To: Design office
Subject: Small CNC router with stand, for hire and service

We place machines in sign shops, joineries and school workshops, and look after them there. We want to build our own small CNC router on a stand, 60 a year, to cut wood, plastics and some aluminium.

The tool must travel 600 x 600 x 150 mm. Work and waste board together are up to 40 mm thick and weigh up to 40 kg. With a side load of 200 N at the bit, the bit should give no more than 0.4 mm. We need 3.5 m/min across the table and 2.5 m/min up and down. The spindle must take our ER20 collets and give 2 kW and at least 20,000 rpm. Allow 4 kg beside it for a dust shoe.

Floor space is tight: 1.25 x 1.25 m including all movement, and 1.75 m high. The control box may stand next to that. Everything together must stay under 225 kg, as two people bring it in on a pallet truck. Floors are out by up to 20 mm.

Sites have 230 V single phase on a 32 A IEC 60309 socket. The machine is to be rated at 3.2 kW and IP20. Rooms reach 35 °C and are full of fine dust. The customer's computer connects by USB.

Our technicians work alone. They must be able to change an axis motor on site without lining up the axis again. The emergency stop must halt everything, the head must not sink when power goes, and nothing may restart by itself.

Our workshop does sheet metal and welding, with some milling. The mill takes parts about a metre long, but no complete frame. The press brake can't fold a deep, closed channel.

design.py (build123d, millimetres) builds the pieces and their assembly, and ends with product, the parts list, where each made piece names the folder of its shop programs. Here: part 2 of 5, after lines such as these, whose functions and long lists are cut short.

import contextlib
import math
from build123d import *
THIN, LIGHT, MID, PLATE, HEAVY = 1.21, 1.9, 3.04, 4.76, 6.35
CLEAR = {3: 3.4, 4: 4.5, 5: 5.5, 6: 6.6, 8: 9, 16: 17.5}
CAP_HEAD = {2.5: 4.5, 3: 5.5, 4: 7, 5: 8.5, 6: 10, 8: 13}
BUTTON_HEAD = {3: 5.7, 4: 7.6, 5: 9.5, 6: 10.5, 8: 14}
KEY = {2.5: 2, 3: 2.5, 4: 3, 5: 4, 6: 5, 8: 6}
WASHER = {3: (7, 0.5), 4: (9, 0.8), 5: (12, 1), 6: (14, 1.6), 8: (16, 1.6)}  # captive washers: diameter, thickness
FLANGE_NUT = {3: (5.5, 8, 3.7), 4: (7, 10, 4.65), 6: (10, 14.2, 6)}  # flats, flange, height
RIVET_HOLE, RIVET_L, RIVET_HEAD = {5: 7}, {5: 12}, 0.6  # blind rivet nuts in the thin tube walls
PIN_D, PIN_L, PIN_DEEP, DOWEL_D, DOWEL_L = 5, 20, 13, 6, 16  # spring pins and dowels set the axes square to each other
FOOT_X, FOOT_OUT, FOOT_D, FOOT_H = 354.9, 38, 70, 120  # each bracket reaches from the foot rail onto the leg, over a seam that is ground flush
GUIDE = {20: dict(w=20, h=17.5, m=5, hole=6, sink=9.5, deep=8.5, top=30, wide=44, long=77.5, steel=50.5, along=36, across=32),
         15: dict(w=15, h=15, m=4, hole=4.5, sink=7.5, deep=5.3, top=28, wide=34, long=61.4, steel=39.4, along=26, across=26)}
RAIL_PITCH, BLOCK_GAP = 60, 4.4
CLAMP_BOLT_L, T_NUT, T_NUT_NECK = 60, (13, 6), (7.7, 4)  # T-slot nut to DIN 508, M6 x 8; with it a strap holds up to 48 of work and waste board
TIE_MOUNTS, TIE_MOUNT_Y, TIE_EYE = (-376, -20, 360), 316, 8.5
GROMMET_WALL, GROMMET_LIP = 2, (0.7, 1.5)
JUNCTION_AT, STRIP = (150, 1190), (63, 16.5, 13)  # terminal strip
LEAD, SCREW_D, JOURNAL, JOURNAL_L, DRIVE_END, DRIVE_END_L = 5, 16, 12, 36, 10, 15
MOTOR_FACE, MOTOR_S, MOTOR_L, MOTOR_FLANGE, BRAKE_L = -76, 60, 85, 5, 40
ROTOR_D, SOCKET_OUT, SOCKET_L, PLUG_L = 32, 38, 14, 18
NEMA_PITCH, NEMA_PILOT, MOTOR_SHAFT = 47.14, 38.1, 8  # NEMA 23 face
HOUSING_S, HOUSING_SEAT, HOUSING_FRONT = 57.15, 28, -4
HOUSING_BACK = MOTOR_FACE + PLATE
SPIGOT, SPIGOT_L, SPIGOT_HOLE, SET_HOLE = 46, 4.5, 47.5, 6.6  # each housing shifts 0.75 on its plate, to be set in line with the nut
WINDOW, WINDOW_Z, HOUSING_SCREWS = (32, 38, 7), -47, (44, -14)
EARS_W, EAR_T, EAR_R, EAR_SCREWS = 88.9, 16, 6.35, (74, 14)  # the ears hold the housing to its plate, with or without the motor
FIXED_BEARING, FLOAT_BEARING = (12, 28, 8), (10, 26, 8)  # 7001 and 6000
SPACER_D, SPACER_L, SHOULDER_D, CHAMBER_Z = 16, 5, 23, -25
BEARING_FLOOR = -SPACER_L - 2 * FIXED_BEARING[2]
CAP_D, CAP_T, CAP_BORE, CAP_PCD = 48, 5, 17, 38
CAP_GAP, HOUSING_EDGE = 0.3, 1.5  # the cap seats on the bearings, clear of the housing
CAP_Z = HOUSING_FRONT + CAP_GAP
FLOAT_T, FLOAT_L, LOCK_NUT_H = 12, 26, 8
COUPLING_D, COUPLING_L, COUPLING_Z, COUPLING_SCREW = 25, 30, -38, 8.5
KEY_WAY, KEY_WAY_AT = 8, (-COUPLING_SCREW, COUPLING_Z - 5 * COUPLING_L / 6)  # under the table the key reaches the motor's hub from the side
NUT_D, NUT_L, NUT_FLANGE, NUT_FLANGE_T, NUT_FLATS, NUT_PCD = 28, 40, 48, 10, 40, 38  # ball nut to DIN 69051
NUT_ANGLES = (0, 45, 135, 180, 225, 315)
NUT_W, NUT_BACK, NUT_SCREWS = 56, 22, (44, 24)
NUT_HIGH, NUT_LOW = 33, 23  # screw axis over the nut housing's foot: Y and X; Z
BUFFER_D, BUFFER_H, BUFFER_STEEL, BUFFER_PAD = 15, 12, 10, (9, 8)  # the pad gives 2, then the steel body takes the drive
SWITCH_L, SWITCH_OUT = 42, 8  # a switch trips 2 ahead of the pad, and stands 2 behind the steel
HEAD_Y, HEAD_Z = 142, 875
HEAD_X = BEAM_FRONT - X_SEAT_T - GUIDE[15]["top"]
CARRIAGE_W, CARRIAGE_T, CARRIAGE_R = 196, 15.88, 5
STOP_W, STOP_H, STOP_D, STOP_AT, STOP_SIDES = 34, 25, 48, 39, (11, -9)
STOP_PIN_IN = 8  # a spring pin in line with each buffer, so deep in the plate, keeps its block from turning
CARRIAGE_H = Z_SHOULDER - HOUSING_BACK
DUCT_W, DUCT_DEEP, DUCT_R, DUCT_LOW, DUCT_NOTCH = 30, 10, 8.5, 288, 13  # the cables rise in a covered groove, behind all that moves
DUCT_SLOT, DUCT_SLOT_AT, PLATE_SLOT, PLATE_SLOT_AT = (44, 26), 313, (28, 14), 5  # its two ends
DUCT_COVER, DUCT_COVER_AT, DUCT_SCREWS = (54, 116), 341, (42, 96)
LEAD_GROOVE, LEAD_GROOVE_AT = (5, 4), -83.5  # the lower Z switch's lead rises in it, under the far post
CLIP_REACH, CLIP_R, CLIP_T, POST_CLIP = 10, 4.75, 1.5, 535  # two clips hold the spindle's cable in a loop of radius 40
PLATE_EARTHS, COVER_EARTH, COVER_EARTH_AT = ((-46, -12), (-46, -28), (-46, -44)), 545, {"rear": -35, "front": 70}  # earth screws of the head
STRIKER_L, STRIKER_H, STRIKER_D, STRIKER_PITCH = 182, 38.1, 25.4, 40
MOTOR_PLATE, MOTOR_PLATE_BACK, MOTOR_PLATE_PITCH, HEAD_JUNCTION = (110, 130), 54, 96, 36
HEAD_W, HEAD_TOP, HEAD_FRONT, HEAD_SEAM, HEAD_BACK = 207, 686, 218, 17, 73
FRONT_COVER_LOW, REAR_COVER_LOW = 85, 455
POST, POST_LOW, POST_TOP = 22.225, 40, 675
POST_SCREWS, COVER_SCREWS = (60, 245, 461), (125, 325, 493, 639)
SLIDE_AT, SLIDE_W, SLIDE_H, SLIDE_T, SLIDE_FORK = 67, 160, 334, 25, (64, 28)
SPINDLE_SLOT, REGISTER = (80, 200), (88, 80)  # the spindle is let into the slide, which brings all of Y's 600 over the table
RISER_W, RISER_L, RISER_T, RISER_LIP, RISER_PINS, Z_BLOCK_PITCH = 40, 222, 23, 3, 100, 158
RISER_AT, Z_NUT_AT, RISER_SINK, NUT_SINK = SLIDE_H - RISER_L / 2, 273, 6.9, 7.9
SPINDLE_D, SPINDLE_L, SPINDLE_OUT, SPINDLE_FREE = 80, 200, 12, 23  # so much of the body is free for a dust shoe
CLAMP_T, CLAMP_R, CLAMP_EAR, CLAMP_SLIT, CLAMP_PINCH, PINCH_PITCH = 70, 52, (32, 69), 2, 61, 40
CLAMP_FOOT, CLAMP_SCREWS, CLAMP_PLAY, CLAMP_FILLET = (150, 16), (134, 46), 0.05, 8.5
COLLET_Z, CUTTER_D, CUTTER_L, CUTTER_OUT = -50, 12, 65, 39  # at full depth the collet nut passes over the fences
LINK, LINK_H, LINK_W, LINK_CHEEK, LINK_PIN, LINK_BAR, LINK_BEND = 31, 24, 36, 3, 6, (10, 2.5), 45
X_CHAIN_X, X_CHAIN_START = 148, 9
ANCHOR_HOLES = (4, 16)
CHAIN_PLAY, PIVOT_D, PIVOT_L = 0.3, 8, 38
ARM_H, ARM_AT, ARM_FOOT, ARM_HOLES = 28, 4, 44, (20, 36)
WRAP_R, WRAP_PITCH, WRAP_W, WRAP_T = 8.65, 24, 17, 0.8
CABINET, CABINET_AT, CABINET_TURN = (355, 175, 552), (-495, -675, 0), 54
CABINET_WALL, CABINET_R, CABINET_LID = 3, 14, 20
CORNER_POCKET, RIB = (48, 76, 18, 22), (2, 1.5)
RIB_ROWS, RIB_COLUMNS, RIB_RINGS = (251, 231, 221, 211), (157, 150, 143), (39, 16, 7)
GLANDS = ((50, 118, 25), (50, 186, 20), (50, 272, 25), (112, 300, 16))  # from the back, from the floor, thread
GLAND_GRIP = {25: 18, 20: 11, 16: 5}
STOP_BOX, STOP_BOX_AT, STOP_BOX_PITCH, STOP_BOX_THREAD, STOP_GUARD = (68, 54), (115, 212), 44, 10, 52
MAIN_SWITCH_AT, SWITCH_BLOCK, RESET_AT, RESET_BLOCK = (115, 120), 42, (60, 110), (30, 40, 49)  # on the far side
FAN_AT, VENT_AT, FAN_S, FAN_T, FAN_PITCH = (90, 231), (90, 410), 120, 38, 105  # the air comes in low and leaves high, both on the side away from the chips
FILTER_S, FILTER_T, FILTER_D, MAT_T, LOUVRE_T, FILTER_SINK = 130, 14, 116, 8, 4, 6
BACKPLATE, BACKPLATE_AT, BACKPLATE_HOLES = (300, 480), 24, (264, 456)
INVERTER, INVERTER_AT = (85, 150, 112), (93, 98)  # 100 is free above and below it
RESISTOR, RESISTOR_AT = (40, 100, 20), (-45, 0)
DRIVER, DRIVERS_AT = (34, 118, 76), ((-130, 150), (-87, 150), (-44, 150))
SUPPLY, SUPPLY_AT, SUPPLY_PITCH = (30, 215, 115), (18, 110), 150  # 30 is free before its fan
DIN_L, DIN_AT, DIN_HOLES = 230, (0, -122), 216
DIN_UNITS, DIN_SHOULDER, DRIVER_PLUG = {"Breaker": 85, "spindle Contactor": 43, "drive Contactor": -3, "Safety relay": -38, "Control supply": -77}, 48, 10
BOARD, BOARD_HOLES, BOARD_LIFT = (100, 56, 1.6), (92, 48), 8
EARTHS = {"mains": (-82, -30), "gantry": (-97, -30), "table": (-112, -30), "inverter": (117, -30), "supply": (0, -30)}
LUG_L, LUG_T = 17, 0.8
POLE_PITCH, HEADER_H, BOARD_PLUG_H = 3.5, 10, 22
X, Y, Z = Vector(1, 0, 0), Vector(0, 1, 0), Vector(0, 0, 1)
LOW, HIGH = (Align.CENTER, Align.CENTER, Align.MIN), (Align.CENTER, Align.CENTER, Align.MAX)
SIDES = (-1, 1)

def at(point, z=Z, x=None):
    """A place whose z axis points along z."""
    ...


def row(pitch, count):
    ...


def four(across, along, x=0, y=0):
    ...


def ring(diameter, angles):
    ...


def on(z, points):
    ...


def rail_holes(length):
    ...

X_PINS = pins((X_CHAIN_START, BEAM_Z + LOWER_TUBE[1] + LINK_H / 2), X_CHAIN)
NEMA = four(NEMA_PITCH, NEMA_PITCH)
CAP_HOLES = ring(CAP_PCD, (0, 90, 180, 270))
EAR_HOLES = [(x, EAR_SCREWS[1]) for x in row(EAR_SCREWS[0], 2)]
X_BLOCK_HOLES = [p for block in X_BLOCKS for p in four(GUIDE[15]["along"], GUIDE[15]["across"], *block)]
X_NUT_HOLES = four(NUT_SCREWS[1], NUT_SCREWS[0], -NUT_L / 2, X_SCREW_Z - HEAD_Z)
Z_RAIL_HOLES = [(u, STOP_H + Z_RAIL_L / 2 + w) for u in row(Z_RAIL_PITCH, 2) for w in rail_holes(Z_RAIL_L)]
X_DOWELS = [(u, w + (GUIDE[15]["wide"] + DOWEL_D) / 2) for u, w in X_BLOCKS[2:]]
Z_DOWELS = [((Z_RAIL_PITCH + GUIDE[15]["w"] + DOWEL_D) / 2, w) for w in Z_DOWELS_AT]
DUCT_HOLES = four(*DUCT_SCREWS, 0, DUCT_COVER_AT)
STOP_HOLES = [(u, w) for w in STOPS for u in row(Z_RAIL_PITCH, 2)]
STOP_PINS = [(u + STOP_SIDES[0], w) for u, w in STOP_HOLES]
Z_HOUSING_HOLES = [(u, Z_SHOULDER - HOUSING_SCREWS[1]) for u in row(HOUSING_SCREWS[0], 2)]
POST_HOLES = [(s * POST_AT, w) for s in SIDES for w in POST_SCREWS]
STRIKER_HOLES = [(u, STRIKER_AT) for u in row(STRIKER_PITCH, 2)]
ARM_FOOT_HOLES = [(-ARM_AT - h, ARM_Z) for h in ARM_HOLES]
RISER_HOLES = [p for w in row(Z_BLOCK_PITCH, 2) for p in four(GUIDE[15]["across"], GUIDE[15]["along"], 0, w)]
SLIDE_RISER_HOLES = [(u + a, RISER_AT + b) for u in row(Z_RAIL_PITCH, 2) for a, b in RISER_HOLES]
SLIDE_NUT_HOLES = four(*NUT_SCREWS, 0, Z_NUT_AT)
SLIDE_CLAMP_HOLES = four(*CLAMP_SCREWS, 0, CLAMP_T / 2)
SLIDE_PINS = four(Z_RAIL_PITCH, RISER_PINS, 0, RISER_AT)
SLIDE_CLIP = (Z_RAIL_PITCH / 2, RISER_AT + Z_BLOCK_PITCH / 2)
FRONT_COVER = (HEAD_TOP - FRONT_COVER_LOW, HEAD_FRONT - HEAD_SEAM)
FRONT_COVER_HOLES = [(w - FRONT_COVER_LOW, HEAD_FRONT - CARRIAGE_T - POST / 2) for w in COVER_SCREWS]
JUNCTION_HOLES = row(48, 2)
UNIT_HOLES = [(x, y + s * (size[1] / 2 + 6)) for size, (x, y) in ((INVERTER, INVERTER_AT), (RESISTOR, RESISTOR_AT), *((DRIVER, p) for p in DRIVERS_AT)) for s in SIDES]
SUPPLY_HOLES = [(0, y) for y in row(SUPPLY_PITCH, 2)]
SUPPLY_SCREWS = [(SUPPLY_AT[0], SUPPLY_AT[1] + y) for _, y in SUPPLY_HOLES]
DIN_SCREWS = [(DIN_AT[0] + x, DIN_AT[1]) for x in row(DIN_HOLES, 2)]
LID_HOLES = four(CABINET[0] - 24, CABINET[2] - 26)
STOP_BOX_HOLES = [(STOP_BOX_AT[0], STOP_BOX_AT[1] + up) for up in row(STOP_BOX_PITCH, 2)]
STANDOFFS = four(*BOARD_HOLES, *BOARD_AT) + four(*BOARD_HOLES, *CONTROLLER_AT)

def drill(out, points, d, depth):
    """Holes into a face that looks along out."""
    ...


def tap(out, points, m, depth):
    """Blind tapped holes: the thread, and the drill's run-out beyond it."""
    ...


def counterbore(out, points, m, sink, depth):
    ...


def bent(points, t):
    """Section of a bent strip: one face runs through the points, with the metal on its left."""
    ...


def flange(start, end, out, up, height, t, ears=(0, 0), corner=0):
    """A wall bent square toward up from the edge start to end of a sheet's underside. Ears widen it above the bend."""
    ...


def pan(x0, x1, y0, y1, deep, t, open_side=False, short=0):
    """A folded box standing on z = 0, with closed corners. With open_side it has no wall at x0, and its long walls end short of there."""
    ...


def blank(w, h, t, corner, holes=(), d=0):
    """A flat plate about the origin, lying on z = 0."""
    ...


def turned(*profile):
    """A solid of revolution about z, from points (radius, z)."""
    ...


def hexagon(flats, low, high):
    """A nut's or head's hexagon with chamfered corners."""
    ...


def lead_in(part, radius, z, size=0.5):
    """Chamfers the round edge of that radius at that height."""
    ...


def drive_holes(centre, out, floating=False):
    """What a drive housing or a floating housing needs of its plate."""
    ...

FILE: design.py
# ---------------------------------------------------------------- drive

def make_drive_housing():
    """Carries the fixed bearings at one end and centres the motor at the other."""
    half, end = HOUSING_S / 2, HOUSING_BACK - SPIGOT_L
    with BuildPart() as housing:
        with Locations((-EARS_W / 2, -HOUSING_SEAT, HOUSING_BACK)):
            Box(EARS_W, HOUSING_SEAT + half, HOUSING_FRONT - HOUSING_BACK, align=Align.MIN)
        chamfer(housing.edges().group_by(Axis.Z)[0], HOUSING_EDGE)  # clears the table's bend
        with Locations(*[(s * HOUSING_S, 0, 0) for s in SIDES]):  # the sides are cut away, but for an ear on each
            Box(HOUSING_S, HOUSING_S, -HOUSING_BACK, align=(Align.CENTER, Align.MAX, Align.MAX), mode=Mode.SUBTRACT)
        with BuildSketch(Plane.XZ):
            with Locations(*[(s * HOUSING_S, HOUSING_BACK + EAR_T) for s in SIDES]):
                RectangleRounded(HOUSING_S, -HOUSING_BACK, EAR_R, align=(Align.CENTER, Align.MIN))
        extrude(amount=-half, mode=Mode.SUBTRACT)
        with Locations((0, 0, HOUSING_BACK)):
            Cylinder(SPIGOT / 2, SPIGOT_L, align=HIGH)
        drill(-Z, [(0, 0, end)], NEMA_PILOT, CHAMBER_Z - end)
        drill(Z, [(0, 0, HOUSING_FRONT)], SHOULDER_D, HOUSING_FRONT - CHAMBER_Z)
        drill(Z, [(0, 0, HOUSING_FRONT)], FIXED_BEARING[1], HOUSING_FRONT - BEARING_FLOOR)
        for radius, z in ((SPIGOT / 2, end), (NEMA_PILOT / 2, end), (FIXED_BEARING[1] / 2, HOUSING_FRONT)):
            lead_in(housing, radius, z, 0.4)
        with BuildSketch(Plane.XZ):  # window for the coupling's key
            with Locations((0, WINDOW_Z)):
                RectangleRounded(*WINDOW)
        extrude(amount=half, both=True, mode=Mode.SUBTRACT)
        drill(X, [(half, *KEY_WAY_AT)], KEY_WAY, HOUSING_S)
        tap(-Z, on(HOUSING_BACK, NEMA + EAR_HOLES), 5, 12)
        tap(Z, on(HOUSING_FRONT, CAP_HOLES), 4, 11)
        tap(-Y, [(x, -HOUSING_SEAT, HOUSING_SCREWS[1]) for x in row(HOUSING_SCREWS[0], 2)], 5, 11.5)
    return housing.part


def make_bearing_cap():
    """Its rim presses the outer rings; its bore runs close round the spacer as a chip seal."""
    nose, rim = CAP_Z + SPACER_L, FIXED_BEARING[1] / 2 - 0.05
    with BuildPart() as cap:
        add(turned((CAP_BORE / 2, 0), (SHOULDER_D / 2, 0), (SHOULDER_D / 2, -nose), (rim - 0.3, -nose), (rim, 0.3 - nose), (rim, 0),
                   (CAP_D / 2, 0), (CAP_D / 2, CAP_T - 0.5), (CAP_D / 2 - 0.5, CAP_T), (CAP_BORE / 2, CAP_T)))
        drill(Z, on(CAP_T, CAP_HOLES), CLEAR[4], CAP_T)
    return cap.part


def make_spacer():
    with BuildPart() as spacer:
        Cylinder(SPACER_D / 2, SPACER_L, align=LOW)
        Hole(JOURNAL / 2 + 0.05)
    return spacer.part


def make_floating_housing():
    """Lies on its plate at z = 0 and reaches through it over the bearing, which is free to slide."""
    with BuildPart() as housing:
        Box(HOUSING_S, HOUSING_S, FLOAT_T, align=LOW)
        Cylinder(SPIGOT / 2, FLOAT_L, align=HIGH)
        drill(Z, [(0, 0, FLOAT_T)], FLOAT_BEARING[1], FLOAT_T + FLOAT_L)
        for radius, z in ((SPIGOT / 2, -FLOAT_L), (FLOAT_BEARING[1] / 2, -FLOAT_L), (FLOAT_BEARING[1] / 2, FLOAT_T)):
            lead_in(housing, radius, z, 0.4)
        drill(Z, on(FLOAT_T, NEMA), SET_HOLE, FLOAT_T)
    return housing.part


def nut_housing(height):
    """The ball nut's flange seats on z = 0; the foot lies height below the axis."""
    with BuildPart() as housing:
        with BuildSketch() as outline:
            with Locations((0, -height)):
                Rectangle(NUT_W, height + NUT_BACK, align=(Align.CENTER, Align.MIN))
            chamfer(outline.vertices().group_by(Axis.Y)[-1], 6)
            Circle(NUT_D / 2, mode=Mode.SUBTRACT)
        extrude(amount=NUT_L)
        lead_in(housing, NUT_D / 2, 0, 0.4)
        tap(-Z, on(0, ring(NUT_PCD, NUT_ANGLES)), 5, 12)
        tap(-Y, [(x, -height, z) for x, z in four(*NUT_SCREWS, 0, NUT_L / 2)], 5, 13)
    return housing.part


def make_nut_housing():
    return nut_housing(NUT_HIGH)


def make_z_nut_housing():
    return nut_housing(NUT_LOW)


# ---------------------------------------------------------------- head

def duct(low):
    """The cables' groove on the carriage plate's face, from that height out over its upper edge."""
    with BuildSketch(Plane.XY.offset(CARRIAGE_T)) as groove:
        with Locations((0, low)):
            RectangleRounded(DUCT_W, CARRIAGE_H + 2 * DUCT_R - low, DUCT_R, align=(Align.CENTER, Align.MIN))
    return groove.sketch


def make_carriage():
    t = CARRIAGE_T
    with BuildPart() as plate:
        Box(CARRIAGE_W, CARRIAGE_H, t, align=(Align.CENTER, Align.MIN, Align.MIN))
        fillet(plate.edges().filter_by(Axis.Y).group_by(Axis.Z)[0], CARRIAGE_R)
        counterbore(Z, on(t, X_BLOCK_HOLES), 4, 4.2, t)
        counterbore(Z, on(t, X_NUT_HOLES), 5, 5.4, t)
        counterbore(-Z, on(0, Z_HOUSING_HOLES), 5, 5.4, t)
        drill(Z, on(t, STOP_HOLES), CLEAR[6], t)
        drill(Z, on(t, STOP_PINS), PIN_D, STOP_PIN_IN)
        drill(Z, on(t, X_DOWELS + Z_DOWELS), DOWEL_D, t)  # H7
        tap(Z, on(t, Z_RAIL_HOLES + DUCT_HOLES), 4, 9)
        tap(Z, on(t, POST_HOLES), 5, 10)
        drill(Z, on(t, STRIKER_HOLES + ARM_FOOT_HOLES), 5, t)  # M5
        tap(Y, [(u, CARRIAGE_H, t / 2) for u in row(MOTOR_PLATE_PITCH, 2)], 5, 14)
        extrude(duct(DUCT_LOW), amount=-DUCT_DEEP, mode=Mode.SUBTRACT)
        extrude(duct(CARRIAGE_H - DUCT_NOTCH), amount=-t, mode=Mode.SUBTRACT)
        with Locations((LEAD_GROOVE_AT, 0, t)):
            Box(LEAD_GROOVE[0], CARRIAGE_H, LEAD_GROOVE[1], align=(Align.CENTER, Align.MIN, Align.MAX), mode=Mode.SUBTRACT)
        with BuildSketch():  # the cables come through from the beam
            with Locations((0, DUCT_SLOT_AT)):
                SlotOverall(*DUCT_SLOT, rotation=90)
        extrude(amount=t, mode=Mode.SUBTRACT)
    return plate.part


def make_duct_cover():
    return blank(*DUCT_COVER, THIN, 4, four(*DUCT_SCREWS), CLEAR[4])


def make_striker():
    """Its two ends trip the X limit switches and meet the X buffers."""
    with BuildPart() as striker:
        Box(STRIKER_L, STRIKER_H, STRIKER_D, align=LOW)
        drill(Z, [(u, 0, STRIKER_D) for u in row(STRIKER_PITCH, 2)], CLEAR[5], STRIKER_D)
    return striker.part


def make_chain_arm():
    """Reaches from the carriage's back at x = 0, between the beam's tubes, to the X chain."""
    reach = X_CHAIN_X - LINK_W / 2 - CHAIN_PLAY - HEAD_X
    with BuildPart() as arm:
        extrude(bent([(0, ARM_FOOT), (0, 0), (reach, 0), (reach, ARM_FOOT - 12)], MID), amount=ARM_H / 2, both=True)
        drill(X, [(MID, h, 0) for h in ARM_HOLES], CLEAR[5], MID)
        drill(X, [(reach, X_PINS[-1][0] - HEAD_Y - ARM_AT, 0)], CLEAR[6], MID)
    return arm.part


def make_stop_block():
    with BuildPart() as stop:
        Box(STOP_W, STOP_H, STOP_D, align=LOW)
        tap(-Z, [(0, 0, 0)], 6, 17)
        drill(-Z, [(STOP_SIDES[0], 0, 0)], PIN_D, PIN_DEEP)
        drill(Y, [(STOP_SIDES[0], STOP_H / 2, STOP_AT)], 4, STOP_H)  # M4 for the buffer
        drill(Y, [(STOP_SIDES[1], STOP_H / 2, STOP_AT)], 8, STOP_H)  # M8 x 1 for a limit switch
    return stop.part


def make_motor_plate():
    """Lies on the carriage plate's upper edge, about the Z screw's axis; +y is toward the rear."""
    behind = HOUSING_SEAT + CARRIAGE_T
    with BuildPart() as plate:
        with BuildSketch():
            with Locations((0, behind + MOTOR_PLATE_BACK - MOTOR_PLATE[1] / 2)):
                RectangleRounded(*MOTOR_PLATE, 6)
            with Locations((0, behind - PLATE_SLOT_AT)):
                SlotOverall(*PLATE_SLOT, mode=Mode.SUBTRACT)
        extrude(amount=PLATE)
        drive_holes((0, 0, PLATE), Z)
        drill(Z, [(u, behind - CARRIAGE_T / 2, PLATE) for u in row(MOTOR_PLATE_PITCH, 2)], CLEAR[5], PLATE)
        drill(Z, [(u, behind + HEAD_JUNCTION, PLATE) for u in JUNCTION_HOLES], 2.5, PLATE)  # M2.5
        drill(Z, [(u, behind - depth, PLATE) for u, depth in PLATE_EARTHS], 4, PLATE)  # M4
    return plate.part


def post(side):
    """Braces the carriage plate's edge and carries the covers; the rear cover laps into its step."""
    with BuildPart() as bar:
        Box(POST, POST_TOP - POST_LOW, POST, align=(Align.CENTER, Align.MIN, Align.MIN))
        with Locations((side * POST / 2, REAR_COVER_LOW - POST_LOW - 2, 0)):
            Box(2 * THIN, POST_TOP, POST, align=(Align.CENTER, Align.MIN, Align.MIN), mode=Mode.SUBTRACT)
        counterbore(Z, [(0, w - POST_LOW, POST) for w in POST_SCREWS], 5, 5.4, POST)
        drill(X, [(POST / 2, w - POST_LOW, POST / 2) for w in COVER_SCREWS], 5, POST)  # M5
        if side > 0:
            tap(-X, [(-POST / 2, POST_CLIP - POST_LOW, POST / 2)], 4, 9)
    return bar.part


def make_near_post():
    return post(1)


def make_far_post():
    return post(-1)


def make_front_cover():
    """Lies on its front; x runs upward from its lower edge."""
    t, half = THIN, HEAD_W / 2
    with BuildPart() as cover:
        with Locations((0, t - half, 0)):
            Box(FRONT_COVER[0] - 2 * t, HEAD_W - 3 * t, t, align=Align.MIN)
        add(flange((0, half - 2 * t, 0), (FRONT_COVER[0] - 2 * t, half - 2 * t, 0), Y, Z, FRONT_COVER[1], t, (0, 2 * t)))
        add(flange((FRONT_COVER[0] - 2 * t, t - half, 0), (FRONT_COVER[0] - 2 * t, half - 2 * t, 0), X, Z, FRONT_COVER[1], t, (0, t - 0.2)))
        drill(Y, [(x, half, z) for x, z in FRONT_COVER_HOLES], 6, t)
    return cover.part


def make_head_cover_side():
    # The press brake can't close so deep a channel: the far side is welded on and the seam ground
    with BuildPart() as side:
        Box(*FRONT_COVER, THIN, align=Align.MIN)
        drill(Z, on(THIN, FRONT_COVER_HOLES), 6, THIN)
        drill(Z, [(COVER_EARTH - FRONT_COVER_LOW, HEAD_FRONT - COVER_EARTH_AT["front"], THIN)], CLEAR[4], THIN)
    return side.part


def make_rear_cover():
    """Lies on its back; x runs upward."""
    half = HEAD_W / 2 - THIN
    with BuildPart() as cover:
        add(pan(0, HEAD_TOP - THIN - 0.3 - REAR_COVER_LOW, -half, half, HEAD_BACK + CARRIAGE_T + POST - 1, THIN, open_side=True))
        for s in SIDES:
            drill(Y * s, [(w - REAR_COVER_LOW, s * half, HEAD_BACK + CARRIAGE_T + POST / 2) for w in COVER_SCREWS[2:]], 6, THIN)
        drill(Y, [(COVER_EARTH - REAR_COVER_LOW, half, HEAD_BACK + COVER_EARTH_AT["rear"])], CLEAR[4], THIN)
    return cover.part


def make_slide():
    with BuildPart() as slide:
        with BuildSketch() as outline:
            RectangleRounded(SLIDE_W, SLIDE_H, 4, align=(Align.CENTER, Align.MIN))
            with Locations((0, SLIDE_H)):  # passes the drive housing
                RectangleRounded(SLIDE_FORK[0], 2 * SLIDE_FORK[1], 8, mode=Mode.SUBTRACT)
            RectangleRounded(SPINDLE_SLOT[0], 2 * SPINDLE_SLOT[1], 12, mode=Mode.SUBTRACT)
            RectangleRounded(REGISTER[0], 2 * REGISTER[1], 6, mode=Mode.SUBTRACT)  # sets the clamp upright
        extrude(amount=SLIDE_T)
        counterbore(Z, on(SLIDE_T, SLIDE_RISER_HOLES), 4, RISER_SINK, SLIDE_T)
        counterbore(Z, on(SLIDE_T, SLIDE_NUT_HOLES), 5, NUT_SINK, SLIDE_T)
        drill(Z, on(SLIDE_T, SLIDE_PINS), PIN_D, SLIDE_T)
        tap(Z, on(SLIDE_T, SLIDE_CLAMP_HOLES), 6, 17)
        tap(Z, on(SLIDE_T, [SLIDE_CLIP]), 4, 9)
    return slide.part


def make_riser():
    """Its lip bears on the datum faces of its two blocks."""
    with BuildPart() as riser:
        Box(RISER_W, RISER_L, RISER_T, align=LOW)
        with Locations((RISER_W / 2, 0, 0)):
            Box((RISER_W - GUIDE[15]["wide"]) / 2, RISER_L, RISER_LIP, align=(Align.MAX, Align.CENTER, Align.MAX))
        drill(Z, on(RISER_T, RISER_HOLES), CLEAR[4], RISER_T)
        drill(Z, [(0, w, RISER_T) for w in row(RISER_PINS, 2)], PIN_D, PIN_DEEP)
    return riser.part


def clamp_blank():
    """A ring about the spindle's axis, with an ear in front and a foot to each side."""
    with BuildPart() as ring_part:
        with BuildSketch() as outline:
            Circle(CLAMP_R)
            Rectangle(*CLAMP_EAR, align=(Align.CENTER, Align.MIN))
            with Locations((0, -SPINDLE_OUT)):
                Rectangle(*CLAMP_FOOT, align=(Align.CENTER, Align.MIN))
            fillet([v for v in outline.vertices() if abs(math.hypot(v.X, v.Y) - CLAMP_R) < 0.01 and abs(v.Y) > 1], CLAMP_FILLET)
        extrude(amount=CLAMP_T / 2, both=True)
    return ring_part.part


def make_spindle_clamp():
    """One bore holds the spindle; two flats behind the feet fit the slide's register."""
    with BuildPart() as clamp:
        add(clamp_blank())
        with Locations(*[(s * (REGISTER[0] - CLAMP_PLAY + CLAMP_R) / 2, -SPINDLE_OUT) for s in SIDES]):
            Box(CLAMP_R, CLAMP_R, CLAMP_T, align=(Align.CENTER, Align.MAX, Align.CENTER), mode=Mode.SUBTRACT)
        Hole(SPINDLE_D / 2)
        lead_in(clamp, SPINDLE_D / 2, CLAMP_T / 2, 0.4)
        Box(CLAMP_SLIT, 2 * CLAMP_R, CLAMP_T, align=(Align.CENTER, Align.MIN, Align.CENTER), mode=Mode.SUBTRACT)
        pinch = [(CLAMP_EAR[0] / 2, CLAMP_PINCH, z) for z in row(PINCH_PITCH, 2)]
        drill(X, pinch, 6, CLAMP_EAR[0])  # M6 in the far jaw
        drill(X, pinch, CLEAR[6], CLAMP_EAR[0] / 2)
        drill(-Y, [(u, -SPINDLE_OUT, z) for u, z in four(*CLAMP_SCREWS)], CLEAR[6], CLAMP_FOOT[1])
    return clamp.part


# ---------------------------------------------------------------- control box

def make_backplate():
    with BuildPart() as plate:
        add(blank(*BACKPLATE, PLATE, 20, four(*BACKPLATE_HOLES), CLEAR[5]))
        drill(Z, on(PLATE, SUPPLY_SCREWS), CLEAR[4], PLATE)
        drill(Z, on(PLATE, [*UNIT_HOLES, *DIN_SCREWS, *EARTHS.values()]), 4, PLATE)  # M4
        drill(Z, on(PLATE, STANDOFFS), 3, PLATE)  # M3
    return plate.part


def make_interface_board():
    return blank(*BOARD, 2, four(*BOARD_HOLES), 3.2)


# ---------------------------------------------------------------- bought fasteners

def drive_socket(flats, top, depth):
    with BuildPart() as key:
        with BuildSketch(Plane.XY.offset(top)):
            RegularPolygon(flats / 2, 6, major_radius=False)
        extrude(amount=-depth)
    return key.part


def shank(m, length):
    return [(0, -length), (0.38 * m, -length), (m / 2, 0.12 * m - length), (m / 2, 0)]


def make_cap_screw(m, length):
    """ISO 4762."""
    r = CAP_HEAD[m] / 2
    with BuildPart() as screw:
        add(turned(*shank(m, length), (r, 0), (r, 0.9 * m), (r - 0.08 * m, m), (0, m)))
        add(drive_socket(KEY[m], m, 0.55 * m), mode=Mode.SUBTRACT)
    return screw.part


def button_head(m, foot):
    r, h = BUTTON_HEAD[m] / 2, 0.55 * m
    with BuildPart() as head:
        with BuildSketch(Plane.XZ):
            with BuildLine():
                Polyline((0.4 * r, foot + h), (0, foot + h), (0, foot), (r, foot), (r, foot + 0.15 * h))
                ThreePointArc((r, foot + 0.15 * h), (0.74 * r, foot + 0.68 * h), (0.4 * r, foot + h))
            make_face()
        revolve(axis=Axis.Z)
        add(drive_socket(0.6 * m, foot + h, 0.6 * h), mode=Mode.SUBTRACT)
    return head.part


def make_button_screw(m, length):
    """ISO 7380."""
    with BuildPart() as screw:
        add(turned(*shank(m, length), (0, 0)))
        add(button_head(m, 0))
    return screw.part

def make_washer_screw(m, length):
    """A socket cap screw with a captive washer, which lies on z = 0."""
    d, t = WASHER[m]
    with BuildPart() as screw:
        with Locations((0, 0, t)):
            add(make_cap_screw(m, length))
        Cylinder(d / 2, t, align=LOW)
    return screw.part


def make_fence_bolt():
    """A button head with a captive washer, which lies on z = 0."""
    d, t = WASHER[6]
    with BuildPart() as screw:
        with Locations((0, 0, t)):
            add(make_button_screw(6, 8))
        Cylinder(d / 2, t, align=LOW)
    return screw.part


def make_t_nut():
    """Its shoulders bear on z = 0, and its neck runs along x."""
    with BuildPart() as nut:
        Box(T_NUT[0], T_NUT[0], T_NUT[1], align=HIGH)
        chamfer(nut.edges().filter_by(Axis.X).group_by(Axis.Z)[0], 1.6)
        Box(T_NUT[0], *T_NUT_NECK, align=LOW)
        Hole(3)
    return nut.part


def make_spring_pin():
    """ISO 8752, as it sits in its hole."""
    r = PIN_D / 2
    with BuildPart() as pin:
        add(turned((r - 1, 0), (r - 0.4, 0), (r, 0.9), (r, PIN_L - 0.9), (r - 0.4, PIN_L), (r - 1, PIN_L)))
        Box(PIN_D, 0.4, PIN_L, align=(Align.MIN, Align.CENTER, Align.MIN), mode=Mode.SUBTRACT)
    return pin.part


def make_dowel():
    """ISO 2338."""
    r = DOWEL_D / 2
    return turned((0, 0), (r - 0.6, 0), (r, 0.6), (r, DOWEL_L - 0.6), (r - 0.6, DOWEL_L), (0, DOWEL_L))


def make_pivot_sleeve():
    with BuildPart() as sleeve:
        Cylinder(PIVOT_D / 2, PIVOT_L, align=LOW)
        Hole(3.1)
    return sleeve.part


def make_nut(m, flats, height):
    with BuildPart() as nut:
        add(hexagon(flats, 0, height))
        Hole(m / 2)
    return nut.part


def make_flange_nut(m):
    """DIN 6923."""
    flats, rim, height = FLANGE_NUT[m]
    with BuildPart() as nut:
        add(hexagon(flats, height / 6, height))
        add(turned((0, 0), (rim / 2, 0), (rim / 2, 0.18 * height), (0.48 * flats, height / 3), (0, height / 3)))
        Hole(m / 2)
    return nut.part


def make_rivet_nut(m):
    # Drawn without the bulge that setting raises behind the wall
    r, low, neck = RIVET_HOLE[m] / 2, RIVET_HEAD - RIVET_L[m], m / 2 + 0.5
    return turned((m / 2, low), (r - 0.4, low), (r, low + 0.4), (r, 0), (r + 1.5, 0), (r + 1.5, RIVET_HEAD), (neck, RIVET_HEAD), (neck, low + m), (m / 2, low + m))


def make_foot():
    r = FOOT_D / 2
    with BuildPart() as foot:
        add(turned((0, 0), (r - 2, 0), (r - 2, 3), (r, 3), (r, 15), (13, 19), (11, 26), (8, 26), (8, FOOT_H - 1.5), (6.5, FOOT_H), (0, FOOT_H)))
        fillet([e for e in foot.edges().filter_by(GeomType.CIRCLE) if abs(e.arc_center.Z - 15) < 1e-3], 4)
        add(hexagon(19, 26, 38))
    return foot.part


def make_buffer_body():
    """A steel cup on a stud; its bore leaves the pad room to swell."""
    r, bore, floor = BUFFER_D / 2, BUFFER_PAD[0] / 2 + 1, BUFFER_H - BUFFER_PAD[1]
    return turned(*shank(4, 10), (r, 0), (r, BUFFER_STEEL - 0.3), (r - 0.3, BUFFER_STEEL), (bore, BUFFER_STEEL), (bore, floor), (0, floor))


def make_buffer():
    with BuildPart() as pad:
        with Locations((0, 0, BUFFER_H)):
            Cylinder(BUFFER_PAD[0] / 2, BUFFER_PAD[1], align=HIGH)
        fillet(pad.edges().group_by(Axis.Z)[-1], 1)
    return pad.part


def make_limit_switch():
    """An M8 x 1 barrel; it senses at z = 0, and its lead leaves at the other end."""
    return turned((0, -SWITCH_L), (3.4, -SWITCH_L), (4, 0.6 - SWITCH_L), (4, -0.6), (3.4, 0), (0, 0))


def make_terminal_strip():
    with BuildPart() as strip:
        Box(*STRIP, align=LOW)
        drill(Z, on(STRIP[2], [(x, 0) for x in JUNCTION_HOLES]), 2.7, STRIP[2])
        drill(Z, on(STRIP[2], [(x, y) for x in row(8, 8) for y in (-4.8, 4.8)]), 3.6, 3)
    return strip.part


def make_grommet(length, width, t):
    """Lines a hole or slot in a plate that lies between z = 0 and z = t."""
    lip, high = GROMMET_LIP
    with BuildPart() as grommet:
        for grow, low, top, mode in ((0, 0, t, Mode.ADD), (lip, -high, 0, Mode.ADD), (lip, t, t + high, Mode.ADD), (-GROMMET_WALL, -high, t + high, Mode.SUBTRACT)):
            with BuildSketch(Plane.XY.offset(low)):
                if length > width:
                    SlotOverall(length + 2 * grow, width + 2 * grow)
                else:
                    Circle(width / 2 + grow)
            extrude(amount=top - low, mode=mode)
    return grommet.part


def make_earth_lug():
    with BuildPart() as lug:
        Cylinder(4.5, LUG_T, align=LOW)
        Box(LUG_L, 4, LUG_T, align=(Align.MIN, Align.CENTER, Align.MIN))
        with Locations((LUG_L, 0, 0)):
            Box(9, 4.6, 4.6, align=(Align.MAX, Align.CENTER, Align.MIN))
        Hole(2.15)
    return lug.part


def make_cable_clip():
    """A P-clip round a cable that runs along y."""
    with BuildPart() as clip:
        with BuildSketch(Plane.XZ):
            with Locations((CLIP_REACH, 0)):
                Rectangle(CLIP_REACH + 5, CLIP_T, align=(Align.MAX, Align.MIN))
            with Locations((CLIP_REACH, CLIP_R)):
                Circle(CLIP_R)
                Circle(CLIP_R - CLIP_T, mode=Mode.SUBTRACT)
        extrude(amount=5, both=True)
        drill(Z, [(0, 0, CLIP_T)], 4.3, CLIP_T)
    return clip.part


def make_spiral_wrap(way):
    """A plastic band wound round a bundle, along that way."""
    centre = Spline(*[Vector(p) for _, p, _ in way], tangents=[Vector(ahead) for _, _, ahead in way], tangent_scalars=[1] * len(way))
    count, side, sections, faces = 8 * round(centre.length / WRAP_PITCH), Y, [], []
    for k in range(count + 1):
        middle, ahead = centre @ (k / count), centre % (k / count)
        side = (side - ahead * side.dot(ahead)).normalized()
        out = side.rotate(Axis((0, 0, 0), ahead), 45 * k)
        sections.append([middle + ahead * (a * WRAP_W / 2) + out * (WRAP_R + b * WRAP_T) for a, b in ((-1, 0), (1, 0), (1, 1), (-1, 1))])
    for k in range(0, count, 8):  # turn by turn
        edges = [Edge.make_spline(list(corners), parameters=list(range(9))) for corners in zip(*sections[k:k + 9])]
        faces += [Face.make_surface_from_curves(a, b) for a, b in zip(edges, edges[1:] + edges[:1])]
    return Solid(Shell(faces + [Face(Wire.make_polygon(end)) for end in (sections[0], sections[-1])]))


def make_tie_mount():
    """A stick-on base with its cable tie, closed round leads that run along x."""
    with BuildPart() as mount:
        Box(19, 19, 2, align=LOW)
        with BuildSketch(Plane.YZ):
            with Locations((0, TIE_EYE)):
                Circle(TIE_EYE - 1)
                Circle(TIE_EYE - 2, mode=Mode.SUBTRACT)
            with Locations((0, 2 * TIE_EYE + 0.2)):
                Rectangle(5, 4)
            with Locations((0, 1)):
                Rectangle(6, 2)
        extrude(amount=1.8, both=True)
    return mount.part


# ---------------------------------------------------------------- bought guides and drives

def rail_section(size, play):
    g = GUIDE[size]
    half, waist = g["w"] / 2 + play, 0.365 * g["w"] + play
    side = [(half, 0), (half, 0.3 * g["h"] + play), (waist, 0.43 * g["h"] + play), (waist, 0.6 * g["h"] - play), (half, 0.73 * g["h"] - play), (half, g["h"] - 1), (half - 1, g["h"] + play)]
    with BuildSketch() as section:
        Polygon(*side, *[(-y, z) for y, z in side[::-1]], align=None)
    return section.sketch


def make_rail(size, length):
    g = GUIDE[size]
    with BuildPart() as rail:
        extrude(Plane.YZ * rail_section(size, 0), amount=length / 2, both=True)
        holes = [(x, 0, g["h"]) for x in rail_holes(length)]
        drill(Z, holes, g["hole"], g["h"])
        drill(Z, holes, g["sink"], g["deep"])
    return rail.part


def make_block(size):
    """A ball carriage with its return caps and end seals, about its rail."""
    g = GUIDE[size]
    with BuildPart() as block:
        with Locations((0, 0, BLOCK_GAP)):
            Box(g["steel"], g["wide"], g["top"] - BLOCK_GAP, align=LOW)
            Box(g["long"], g["wide"] - 1, g["top"] - BLOCK_GAP - 1, align=LOW)
        extrude(Plane.YZ * rail_section(size, 0.05), amount=g["long"], both=True, mode=Mode.SUBTRACT)
        drill(Z, on(g["top"], four(g["along"], g["across"])), g["m"], g["m"] + 1)
    return block.part


def make_ball_screw(thread, floating):
    """Rolled 16 x 5, with its ends machined for the bearings."""
    # Its ball track is drawn plain
    r, j, e, end = SCREW_D / 2, JOURNAL / 2, DRIVE_END / 2, -JOURNAL_L - DRIVE_END_L
    tail = [(r - 1, thread), (0, thread)]
    if floating:
        f, groove = FLOAT_BEARING[0] / 2, thread + FLOAT_BEARING[2]
        tail = [(r - 1, thread), (f, thread), (f, groove), (4.8, groove), (4.8, groove + 1.1), (f, groove + 1.1), (f, groove + 2.5), (f - 0.5, groove + 3), (0, groove + 3)]
    return turned((0, end), (e - 0.5, end), (e, end + 0.5), (e, -JOURNAL_L), (j - 0.5, -JOURNAL_L), (j, 0.5 - JOURNAL_L), (j, 0), (r, 0), (r, thread - 1), *tail)


def make_ball_nut():
    """Its flange seats on z = 0."""
    with BuildPart() as nut:
        Cylinder(NUT_FLANGE / 2, NUT_FLANGE_T, align=HIGH)
        Box(NUT_FLANGE, NUT_FLATS, NUT_FLANGE_T, align=HIGH, mode=Mode.INTERSECT)
        Cylinder(NUT_D / 2 - 0.02, NUT_L, align=LOW)
        lead_in(nut, NUT_D / 2 - 0.02, NUT_L)
        Hole(SCREW_D / 2 + 0.05)
        drill(Z, on(0, ring(NUT_PCD, NUT_ANGLES)), CLEAR[5], NUT_FLANGE_T)
    return nut.part


def make_inner_ring(bore, outside, width):
    land = (bore + 0.32 * (outside - bore)) / 2
    return turned((bore / 2, 0), (land, 0), (land, width), (bore / 2, width))


def make_outer_ring(bore, outside, width):
    land, r = (bore + 0.32 * (outside - bore)) / 2 + 0.05, outside / 2
    seal = r - 0.15 * (outside - bore)
    return turned((land, 0.4), (seal, 0.4), (seal, 0), (r - 0.3, 0), (r, 0.3), (r, width - 0.3), (r - 0.3, width), (seal, width), (seal, width - 0.4), (land, width - 0.4))


def make_circlip():
    """DIN 471, 10 x 1."""
    with BuildPart() as clip:
        with BuildSketch():
            with Locations((0, 0.35)):
                Circle(6.25)
            with Locations((0, -5.4)):
                RectangleRounded(8.4, 4.6, 1)
            Circle(4.8, mode=Mode.SUBTRACT)
            Rectangle(2.4, 12, align=(Align.CENTER, Align.MAX), mode=Mode.SUBTRACT)
            with Locations((-2.7, -6.1), (2.7, -6.1)):
                Circle(0.75, mode=Mode.SUBTRACT)
        extrude(amount=1)
    return clip.part


def make_lock_nut():
    with BuildPart() as nut:
        add(hexagon(19, 0, LOCK_NUT_H))
        Hole(JOURNAL / 2)
    return nut.part


def jaws(angles, wide, inner):
    """Sectors of the coupling's middle third."""
    with BuildPart() as claws:
        for a in angles:
            with BuildSketch(Plane.XZ.rotated((0, 0, a - wide / 2))):
                with Locations((inner, 0)):
                    Rectangle(COUPLING_D / 2 - inner, COUPLING_L / 3, align=(Align.MIN, Align.CENTER))
            revolve(axis=Axis.Z, revolution_arc=wide)
    return claws.part


def make_coupling_hub(bore):
    """A slit clamp hub above the spider, with two jaws."""
    third = COUPLING_L / 3
    with BuildPart() as hub:
        with Locations((0, 0, third / 2)):
            Cylinder(COUPLING_D / 2, third, align=LOW)
            Box(1, COUPLING_D, third, align=(Align.CENTER, Align.MIN, Align.MIN), mode=Mode.SUBTRACT)
        Hole(bore / 2)
        drill(X, [(COUPLING_D / 2, COUPLING_SCREW, third)], 5.8, 7.5)
        with Locations(at((0, COUPLING_SCREW, third), X)):  # its clamp screw
            Cylinder(1.5, 10)
            with Locations((0, 0, 5)):
                Cylinder(2.7, 3, align=LOW)
        add(jaws((0, 180), 50, 7.5))
    return hub.part


def make_coupling_spider():
    with BuildPart() as spider:
        add(jaws((45, 135, 225, 315), 40, 7))
        Cylinder(7.5, COUPLING_L / 3)
        Hole(5.3)
    return spider.part


def make_stator():
    """Its flange lies on z = 0, and its socket on the -y side looks toward the flange."""
    with BuildPart() as motor:
        Box(MOTOR_S, MOTOR_S, MOTOR_L, align=HIGH)
        chamfer(motor.edges().filter_by(Axis.Z), 3)
        with Locations(*[(math.copysign(MOTOR_S / 2, x), math.copysign(MOTOR_S / 2, y), -MOTOR_FLANGE) for x, y in NEMA]):
            Box(23, 23, MOTOR_L, align=HIGH, mode=Mode.SUBTRACT)
        drill(Z, on(0, NEMA), 5.2, MOTOR_FLANGE)
        Cylinder(NEMA_PILOT / 2 - 0.02, 1.6, align=LOW)
        drill(Z, [(0, 0, 1.6)], MOTOR_SHAFT + 0.1, MOTOR_L + 1.6)
        drill(Z, [(0, 0, -12)], ROTOR_D + 0.2, MOTOR_L - 24)
        with Locations((0, -SOCKET_OUT + 1, -MOTOR_L)):
            Box(16, 2 * (SOCKET_OUT - MOTOR_S / 2), SOCKET_L, align=LOW)
        drill(Z, [(0, -SOCKET_OUT, SOCKET_L - MOTOR_L)], 12, 8)
    return motor.part


def make_rotor():
    r = MOTOR_SHAFT / 2
    with BuildPart() as shaft:
        add(turned((0, 1 - MOTOR_L), (r, 1 - MOTOR_L), (r, 12.1 - MOTOR_L), (ROTOR_D / 2, 12.1 - MOTOR_L), (ROTOR_D / 2, -12.1), (r, -12.1), (r, 20.5), (r - 0.5, 21), (0, 21)))
        with Locations((0, r - 0.5, 6)):
            Box(MOTOR_SHAFT, 1, 15, align=(Align.CENTER, Align.MIN, Align.MIN), mode=Mode.SUBTRACT)
    return shaft.part


def make_brake():
    """Springs close it; it sits on the back of the Z motor."""
    with BuildPart() as brake:
        Cylinder(MOTOR_S / 2 - 2, BRAKE_L, align=HIGH)
        chamfer(brake.edges().group_by(Axis.Z)[0], 2)
    return brake.part


def make_plug():
    """A keyed M12 plug, screwed into its socket at z = 0."""
    return turned((0, -7), (5.5, -7), (6, -6.5), (6, 0), (7.2, 0), (7.2, 9), (6.3, 10), (5, PLUG_L), (0, PLUG_L))


def make_spindle():
    """Its body stands on z = 0: bearing nose below, fan cowl and socket above."""
    r = SPINDLE_D / 2
    with BuildPart() as spindle:
        add(turned((15.05, -18), (24, -18), (27, -15), (27, 0), (r - 1, 0), (r, 1), (r, SPINDLE_L - 30), (r - 0.5, SPINDLE_L - 30), (r - 0.5, SPINDLE_L - 4), (r - 4, SPINDLE_L),
                   (11, SPINDLE_L), (11, SPINDLE_L + SOCKET_L), (6, SPINDLE_L + SOCKET_L), (6, SPINDLE_L + SOCKET_L - 8), (0, SPINDLE_L + SOCKET_L - 8), (0, SPINDLE_L - 20), (15.05, SPINDLE_L - 20)))
        drill(Z, on(SPINDLE_L, ring(52, range(0, 360, 45))), 12, 6)  # air inlets
    return spindle.part


def make_spindle_shaft():
    """Ends in the ER20 taper and its M25 x 1.5 thread, with flats for a 27 spanner above."""
    nose = COLLET_Z + 7
    with BuildPart() as shaft:
        add(turned((10, nose), (12.5, nose), (12.5, nose + 14), (15, nose + 14), (15, SPINDLE_L - 20.5), (0, SPINDLE_L - 20.5), (0, nose + 30), (7, nose + 30), (7, nose + 21)))
        with Locations((0, -15, nose + 15), (0, 15, nose + 15)):
            Box(20, 3, 9, align=LOW, mode=Mode.SUBTRACT)
    return shaft.part


def make_collet():
    nose, r = COLLET_Z + 7, CUTTER_D / 2
    with BuildPart() as collet:
        add(turned((r, COLLET_Z), (7.5, COLLET_Z), (10, nose - 2.5), (10, nose), (7, nose + 21), (r, nose + 21)))
        with Locations((0, 0, COLLET_Z)):
            Box(21, 0.4, 24, align=LOW, mode=Mode.SUBTRACT)
        Box(0.4, 21, 2 * SPINDLE_L, align=(Align.CENTER, Align.MIN, Align.CENTER), mode=Mode.SUBTRACT)
    return collet.part


def make_collet_nut():
    nose = COLLET_Z + 7
    with BuildPart() as nut:
        add(hexagon(30, COLLET_Z, COLLET_Z + 8))
        with Locations((0, 0, COLLET_Z + 8)):
            Cylinder(17, 11, align=LOW)
        add(turned((0, COLLET_Z), (7.5, COLLET_Z), (10, nose - 2.5), (12.5, nose - 2.5), (12.5, nose + 12), (0, nose + 12)), mode=Mode.SUBTRACT)
    return nut.part


def make_cutter():
    """A straight two-flute router bit."""
    tip = COLLET_Z - CUTTER_OUT
    with BuildPart() as cutter:
        with Locations((0, 0, tip)):
            Cylinder(CUTTER_D / 2, CUTTER_L, align=LOW)
            with PolarLocations(0, 2), Locations((1.6, 0)):
                Box(CUTTER_D, CUTTER_D, 22, align=Align.MIN, mode=Mode.SUBTRACT)
    return cutter.part


def chain_link(holes=True, pins=True):
    """Runs from its eyes at the origin to its pins at x = LINK, and bends toward +z."""
    r, half, clear = LINK_H / 2, LINK_W / 2, LINK_H / 2 + CHAIN_PLAY
    with BuildPart() as link:
        with BuildSketch(Plane.XZ.offset(-half)):  # outer cheek
            Rectangle(LINK - 8 if pins else LINK, LINK_H, align=(Align.MIN, Align.CENTER))
            if holes:
                Circle(r)
                Circle(LINK_PIN / 2 + 0.05, mode=Mode.SUBTRACT)
            with Locations((LINK, 0)):
                Circle(clear if pins else r, mode=Mode.SUBTRACT if pins else Mode.ADD)
        extrude(amount=LINK_CHEEK)
        with BuildSketch(Plane.XZ.offset(LINK_CHEEK - half)):  # inner cheek
            with Locations((8, 0)):
                Rectangle(LINK - 8, LINK_H, align=(Align.MIN, Align.CENTER))
            with Locations((LINK, 0)):
                Circle(r)
            Circle(clear, mode=Mode.SUBTRACT)
        extrude(amount=LINK_CHEEK)
        if pins:
            with Locations(at((LINK, half - LINK_CHEEK, 0), Y)):
                Cylinder(LINK_PIN / 2, LINK_CHEEK, align=LOW)
            drill(Y, [(LINK, half, 0)], LINK_PIN / 2, 2)
        else:
            drill(Y, [(LINK, half, 0)], PIVOT_D + CHAIN_PLAY, 2 * LINK_CHEEK)
        mirror(about=Plane.XZ)
        for side in (-1, 1) if holes and pins else (-1,):
            with Locations((LINK / 2, 0, side * (r - LINK_BAR[1] / 2))):
                Box(LINK_BAR[0], LINK_W - 2 * LINK_CHEEK, LINK_BAR[1])
    return link.part


def make_chain_link():
    return chain_link()


def make_chain_end():
    return chain_link(pins=False)


def make_chain_anchor():
    with BuildPart() as anchor:
        add(chain_link(holes=False))
        with Locations((-1, 0, -LINK_H / 2)):
            Box(LINK - 9, LINK_W - 2 * LINK_CHEEK + 1, LINK_BAR[1], align=(Align.MIN, Align.CENTER, Align.MIN))
        drill(-Z, [(x, 0, -LINK_H / 2) for x in ANCHOR_HOLES], CLEAR[3], LINK_BAR[1])
    return anchor.part


# ---------------------------------------------------------------- bought electrics

def rounded_slab(w, h, corner, low, high):
    with BuildPart() as slab:
        with BuildSketch(Plane.XY.offset(low)):
            RectangleRounded(w, h, corner)
        extrude(amount=high - low)
    return slab.part


def corner_pockets(grow, low, high):
    """The L-shaped pockets that take the lid's hinges and the wall lugs."""
    w, h = CABINET[0] / 2, CABINET[2] / 2
    across, along, narrow, wide = (size + grow for size in CORNER_POCKET)
    with BuildPart() as pockets:
        with BuildSketch(Plane.XY.offset(low)):
            Polygon((w, h), (w - across, h), (w - across, h - wide), (w - narrow, h - wide), (w - narrow, h - along), (w, h - along), align=None)
            mirror(about=Plane.YZ)
            mirror(about=Plane.XZ)
        extrude(amount=high - low)
    return pockets.part


def make_cabinet():
    """Lies on its ribbed back, with y up; the machine's side is -x."""
    w, deep, h = CABINET
    t, rim = CABINET_WALL, deep - CABINET_LID
    field = (w / 2 - CORNER_POCKET[2] - 1.5, h / 2 - CORNER_POCKET[3] - 1.5)
    with BuildPart() as box:
        add(rounded_slab(w, h, CABINET_R, 0, rim))
        add(rounded_slab(w - 2 * t, h - 2 * t, CABINET_R - t, t, rim) - corner_pockets(t, 0, rim), mode=Mode.SUBTRACT)
        add(corner_pockets(0, 0, rim - 20) & rounded_slab(w - 2 * t, h - 2 * t, CABINET_R - t, 0, rim), mode=Mode.SUBTRACT)
        add(corner_pockets(0, 0, 14), mode=Mode.SUBTRACT)
        with BuildSketch():
            for y in RIB_ROWS:
                with Locations((0, y), (0, -y)):
                    Rectangle(2 * field[0], RIB[0])
            for x in RIB_COLUMNS:
                with Locations((x, 0), (-x, 0)):
                    Rectangle(RIB[0], 2 * field[1])
            x, y = RIB_COLUMNS[-1], RIB_ROWS[-1]
            for end in ((x, 0), (x, y), (0, y), (-x, y)):
                Rectangle(2 * math.hypot(*end), RIB[0], rotation=math.degrees(math.atan2(end[1], end[0])))
            for radius in RIB_RINGS:
                Circle(radius)
                Circle(radius - RIB[0], mode=Mode.SUBTRACT)
            with GridLocations(2 * RIB_COLUMNS[1], RIB_ROWS[0] + RIB_ROWS[2], 2, 2):
                Rectangle(16, 28)
                Circle(4, mode=Mode.SUBTRACT)
        extrude(amount=-RIB[1])
        with Locations(*on(t, four(*BACKPLATE_HOLES))):
            Cylinder(7, BACKPLATE_AT - t, align=LOW)
        drill(Z, on(BACKPLATE_AT, four(*BACKPLATE_HOLES)), 5, 12)
        drill(Z, on(rim, LID_HOLES), 4, 12)
        side = lambda s, v, up: (s * w / 2, up - h / 2, v)
        for v, up, d in GLANDS:
            drill(-X, [side(-1, v, up)], d + 0.4, t)
        drill(-X, [side(-1, v, up) for v, up in STOP_BOX_HOLES], CLEAR[4], t)
        drill(-X, [side(-1, *STOP_BOX_AT)], 12, t)
        drill(X, [side(1, *MAIN_SWITCH_AT), side(1, *RESET_AT)], 22.4, t)
        for middle in (FAN_AT, VENT_AT):
            drill(X, [side(1, *middle)], FILTER_D - 2, t)
            drill(X, [side(1, v, up) for v, up in four(FAN_PITCH, FAN_PITCH, *middle)], CLEAR[4], t)
    return box.part


def make_lid():
    w, deep, h = CABINET
    t = CABINET_WALL
    with BuildPart() as lid:
        add(rounded_slab(w, h, CABINET_R, 0, CABINET_LID))
        fillet(lid.edges().group_by(Axis.Z)[-1], 3)
        add(rounded_slab(w - 2 * t, h - 2 * t, CABINET_R - t, 0, CABINET_LID - t) - corner_pockets(t, 0, CABINET_LID), mode=Mode.SUBTRACT)
        counterbore(Z, on(CABINET_LID, LID_HOLES), 4, CABINET_LID - 8, CABINET_LID)
    return lid.part


def make_gland(m):
    # The M25 glands grip each cable in an insert with several holes, drawn as one bore
    with BuildPart() as gland:
        add(turned((0, -10), (m / 2, -10), (m / 2, 0), (0.55 * m, 0), (0.55 * m, 0.9 * m), (0, 0.9 * m)))
        add(hexagon(1.2 * m, 0, 5))
        add(hexagon(1.2 * m, 7, 0.75 * m))
        fillet(gland.edges().group_by(Axis.Z)[-1], 0.12 * m)
        Hole(GLAND_GRIP[m] / 2)
    return gland.part


def finned_unit(size, fins):
    """A case on a finned heat sink, with an ear at each end."""
    w, h, deep = size
    with BuildPart() as unit:
        Box(w, h, deep, align=LOW)
        with Locations(*[(x, 0, 2) for x in row(w / fins, fins)]):
            Box(w / fins - 2, h, deep / 4, align=LOW, mode=Mode.SUBTRACT)
        Box(w, h + 24, 2, align=LOW)
        drill(Z, [(0, y, 2) for y in row(h + 12, 2)], CLEAR[4], 2)
    return unit.part


def make_inverter():
    with BuildPart() as inverter:
        add(finned_unit(INVERTER, 9))
        with Locations((0, 30, INVERTER[2])):  # keypad and display
            Box(60, 62, 5, align=LOW)
        with Locations((0, 46, INVERTER[2] + 5)):
            Box(44, 16, 1, align=HIGH, mode=Mode.SUBTRACT)
        with Locations(*on(INVERTER[2] + 5, four(24, 14, 0, 18))):
            Box(14, 8, 1.5, align=LOW)
    return inverter.part


def make_driver():
    with BuildPart() as driver:
        add(finned_unit(DRIVER, 4))
        with Locations((0, -28, DRIVER[2]), (0, 28, DRIVER[2])):  # power and signal plugs
            Box(12, 36, DRIVER_PLUG, align=LOW)
    return driver.part


def make_resistor():
    return finned_unit(RESISTOR, 4)


def make_supply():
    """Stands on its side, with its cover toward -x."""
    w, h, deep = SUPPLY
    with BuildPart() as supply:
        Box(w, h, deep, align=LOW)
        with Locations((-w / 2, -h / 2, deep / 2)):  # step for its terminals
            Box(24, 32, deep - 6, mode=Mode.SUBTRACT)
        drill(-X, [(-w / 2, h / 4, deep / 2)], 56, 2)  # its fan
        drill(-Z, on(0, SUPPLY_HOLES), 4, 4)
    return supply.part


def make_din_rail():
    """EN 60715, 35 x 7.5."""
    with BuildPart() as rail:
        with BuildSketch(Plane.YZ):
            Polygon((0, 0), (13.5, 0), (13.5, 6.5), (17.5, 6.5), (17.5, 7.5), (12.5, 7.5), (12.5, 1), (0, 1), align=None)
            mirror(about=Plane.YZ)
        extrude(amount=DIN_L / 2, both=True)
        drill(Z, [(x, 0, 1) for x in row(DIN_HOLES, 2)], CLEAR[4], 1)
    return rail.part


def make_din_unit(w, h, deep):
    """Hooks over the rail's lips; its terminals lie on the shoulders."""
    with BuildPart() as unit:
        with Locations((0, 0, 3)):
            Box(w, h, DIN_SHOULDER - 3, align=LOW)
            Box(w, 45, deep - 3, align=LOW)
            Box(w, 32, 4.5, align=LOW, mode=Mode.SUBTRACT)
        with Locations((0, 0, 7)):
            Box(w, 35, 1, mode=Mode.SUBTRACT)
    return unit.part


def make_standoff():
    with BuildPart() as standoff:
        add(hexagon(5.5, 0, BOARD_LIFT))
        add(turned(*shank(3, 6), (0, 0)))
        drill(Z, [(0, 0, BOARD_LIFT)], 3, 6)
    return standoff.part


def make_board_plug(poles):
    """A header that is soldered to the board at z = 0, with the coded plug that stands in it."""
    with BuildPart() as plug:
        Box(poles * POLE_PITCH + 1.4, 7.25, HEADER_H, align=LOW)
        with Locations((0, 0, HEADER_H)):
            Box(poles * POLE_PITCH, 11, BOARD_PLUG_H - HEADER_H, align=LOW)
        drill(Y, [(x, 5.5, BOARD_PLUG_H - 4) for x in row(POLE_PITCH, poles)], 2.6, 2)
    return plug.part


def make_controller():
    w, h, t = BOARD
    with BuildPart() as controller:
        add(blank(w, h, t, 2, four(*BOARD_HOLES), 3.2))
        with Locations((0, h / 2 - 5, t), (0, 5 - h / 2, t)):  # terminals
            Box(w - 24, 8, 10, align=LOW)
        with Locations((-w / 2 + 8, 0, t)):  # USB socket
            Box(16, 12, 11, align=LOW)
        with Locations((0, 0, t)):
            Box(14, 14, 1.5, align=LOW)
    return controller.part


def make_fan():
    with BuildPart() as fan:
        add(blank(FAN_S, FAN_S, FAN_T, 4, four(FAN_PITCH, FAN_PITCH), 4))
        Hole(FAN_S / 2 - 2)
        Cylinder(22, FAN_T - 2, align=LOW)
        with PolarLocations(0, 2):
            Box(FAN_S - 2, 4, 2, align=LOW)
        with Locations((0, 0, FAN_T / 2)), PolarLocations(37, 7):
            Box(36, 26, 1.2, rotation=(40, 0, 0))
    return fan.part


def make_filter_frame():
    """Lies on the box's wall at z = 0; a cross keeps the mat out of the fan."""
    with BuildPart() as frame:
        add(rounded_slab(FILTER_S, FILTER_S, 6, 0, FILTER_T))
        Hole(FILTER_D / 2)
        with PolarLocations(0, 2, angular_range=180):
            Box(FILTER_S, 4, FILTER_T - MAT_T - LOUVRE_T, align=LOW)
        counterbore(Z, on(FILTER_T, four(FAN_PITCH, FAN_PITCH)), 4, FILTER_SINK, FILTER_T)
    return frame.part


def make_filter_mat():
    with BuildPart() as mat:
        with Locations((0, 0, FILTER_T - LOUVRE_T)):
            Cylinder(FILTER_D / 2, MAT_T, align=HIGH)
    return mat.part


def make_filter_louvre():
    """Clips into the frame, over the mat."""
    # Its sloping blades are drawn as flat bars
    with BuildPart() as louvre:
        with BuildSketch(Plane.XY.offset(FILTER_T)):
            Circle(FILTER_D / 2)
            Circle(FILTER_D / 2 - 3, mode=Mode.SUBTRACT)
            with GridLocations(10, 1, 11, 1):
                Rectangle(2, FILTER_D)
            Circle(FILTER_D / 2, mode=Mode.INTERSECT)
        extrude(amount=-LOUVRE_T)
    return louvre.part


def make_reset_bezel():
    return turned((0, -14), (11, -14), (11, 0), (14.75, 0), (14.75, 10), (13.75, 11), (11.55, 11), (11.55, 0), (0, 0))


def make_reset_button():
    return turned((0, 4), (11.5, 4), (11.5, 10.5), (11, 11), (0, 11))


def make_reset_block():
    with BuildPart() as block:
        add(rounded_slab(*RESET_BLOCK[:2], 2, 0, RESET_BLOCK[2]))
        drill(-Z, [(0, 0, 0)], 22, 14)
    return block.part


def make_switch_plate():
    with BuildPart() as plate:
        add(rounded_slab(48, 48, 4, 0, 5))
        Cylinder(11, 14, align=HIGH)
        Hole(3.05)
    return plate.part


def make_switch_handle():
    with BuildPart() as handle:
        with Locations((0, 0, 5)):
            Cylinder(17, 6, align=LOW)
            Box(9, 40, 20, align=LOW)
            Cylinder(3, 30, align=HIGH)
    return handle.part


def make_switch_block():
    with BuildPart() as block:
        add(rounded_slab(44, 44, 4, 0, SWITCH_BLOCK))
        drill(-Z, [(0, 0, 0)], 22, 14)
        drill(-Z, [(0, 0, 0)], 6.1, 22)
    return block.part


def make_stop_station():
    """Its side lies on z = 0, and its button looks along -y."""
    s, deep = STOP_BOX
    with BuildPart() as station:
        with Locations((0, 0, s / 2)):
            Box(s, deep, s)
        fillet(station.edges().filter_by(Axis.Y), 5)
        with Locations(at((0, -deep / 2, s / 2), -Y)):
            Cylinder(14, 10, align=LOW)
        with BuildSketch(Plane(at((0, -deep / 2, s / 2), -Y))):  # guard round the mushroom's stem
            RegularPolygon(STOP_GUARD / 2, 8, major_radius=False, rotation=22.5)
            RegularPolygon(STOP_GUARD / 2 - 4, 8, major_radius=False, rotation=22.5, mode=Mode.SUBTRACT)
        extrude(amount=14)
        drill(-Y, [(0, -deep / 2 - 10, s / 2)], 20.1, 25)
        drill(-Z, [(x, 0, 0) for x in row(STOP_BOX_PITCH, 2)], 4, STOP_BOX_THREAD)
    return station.part
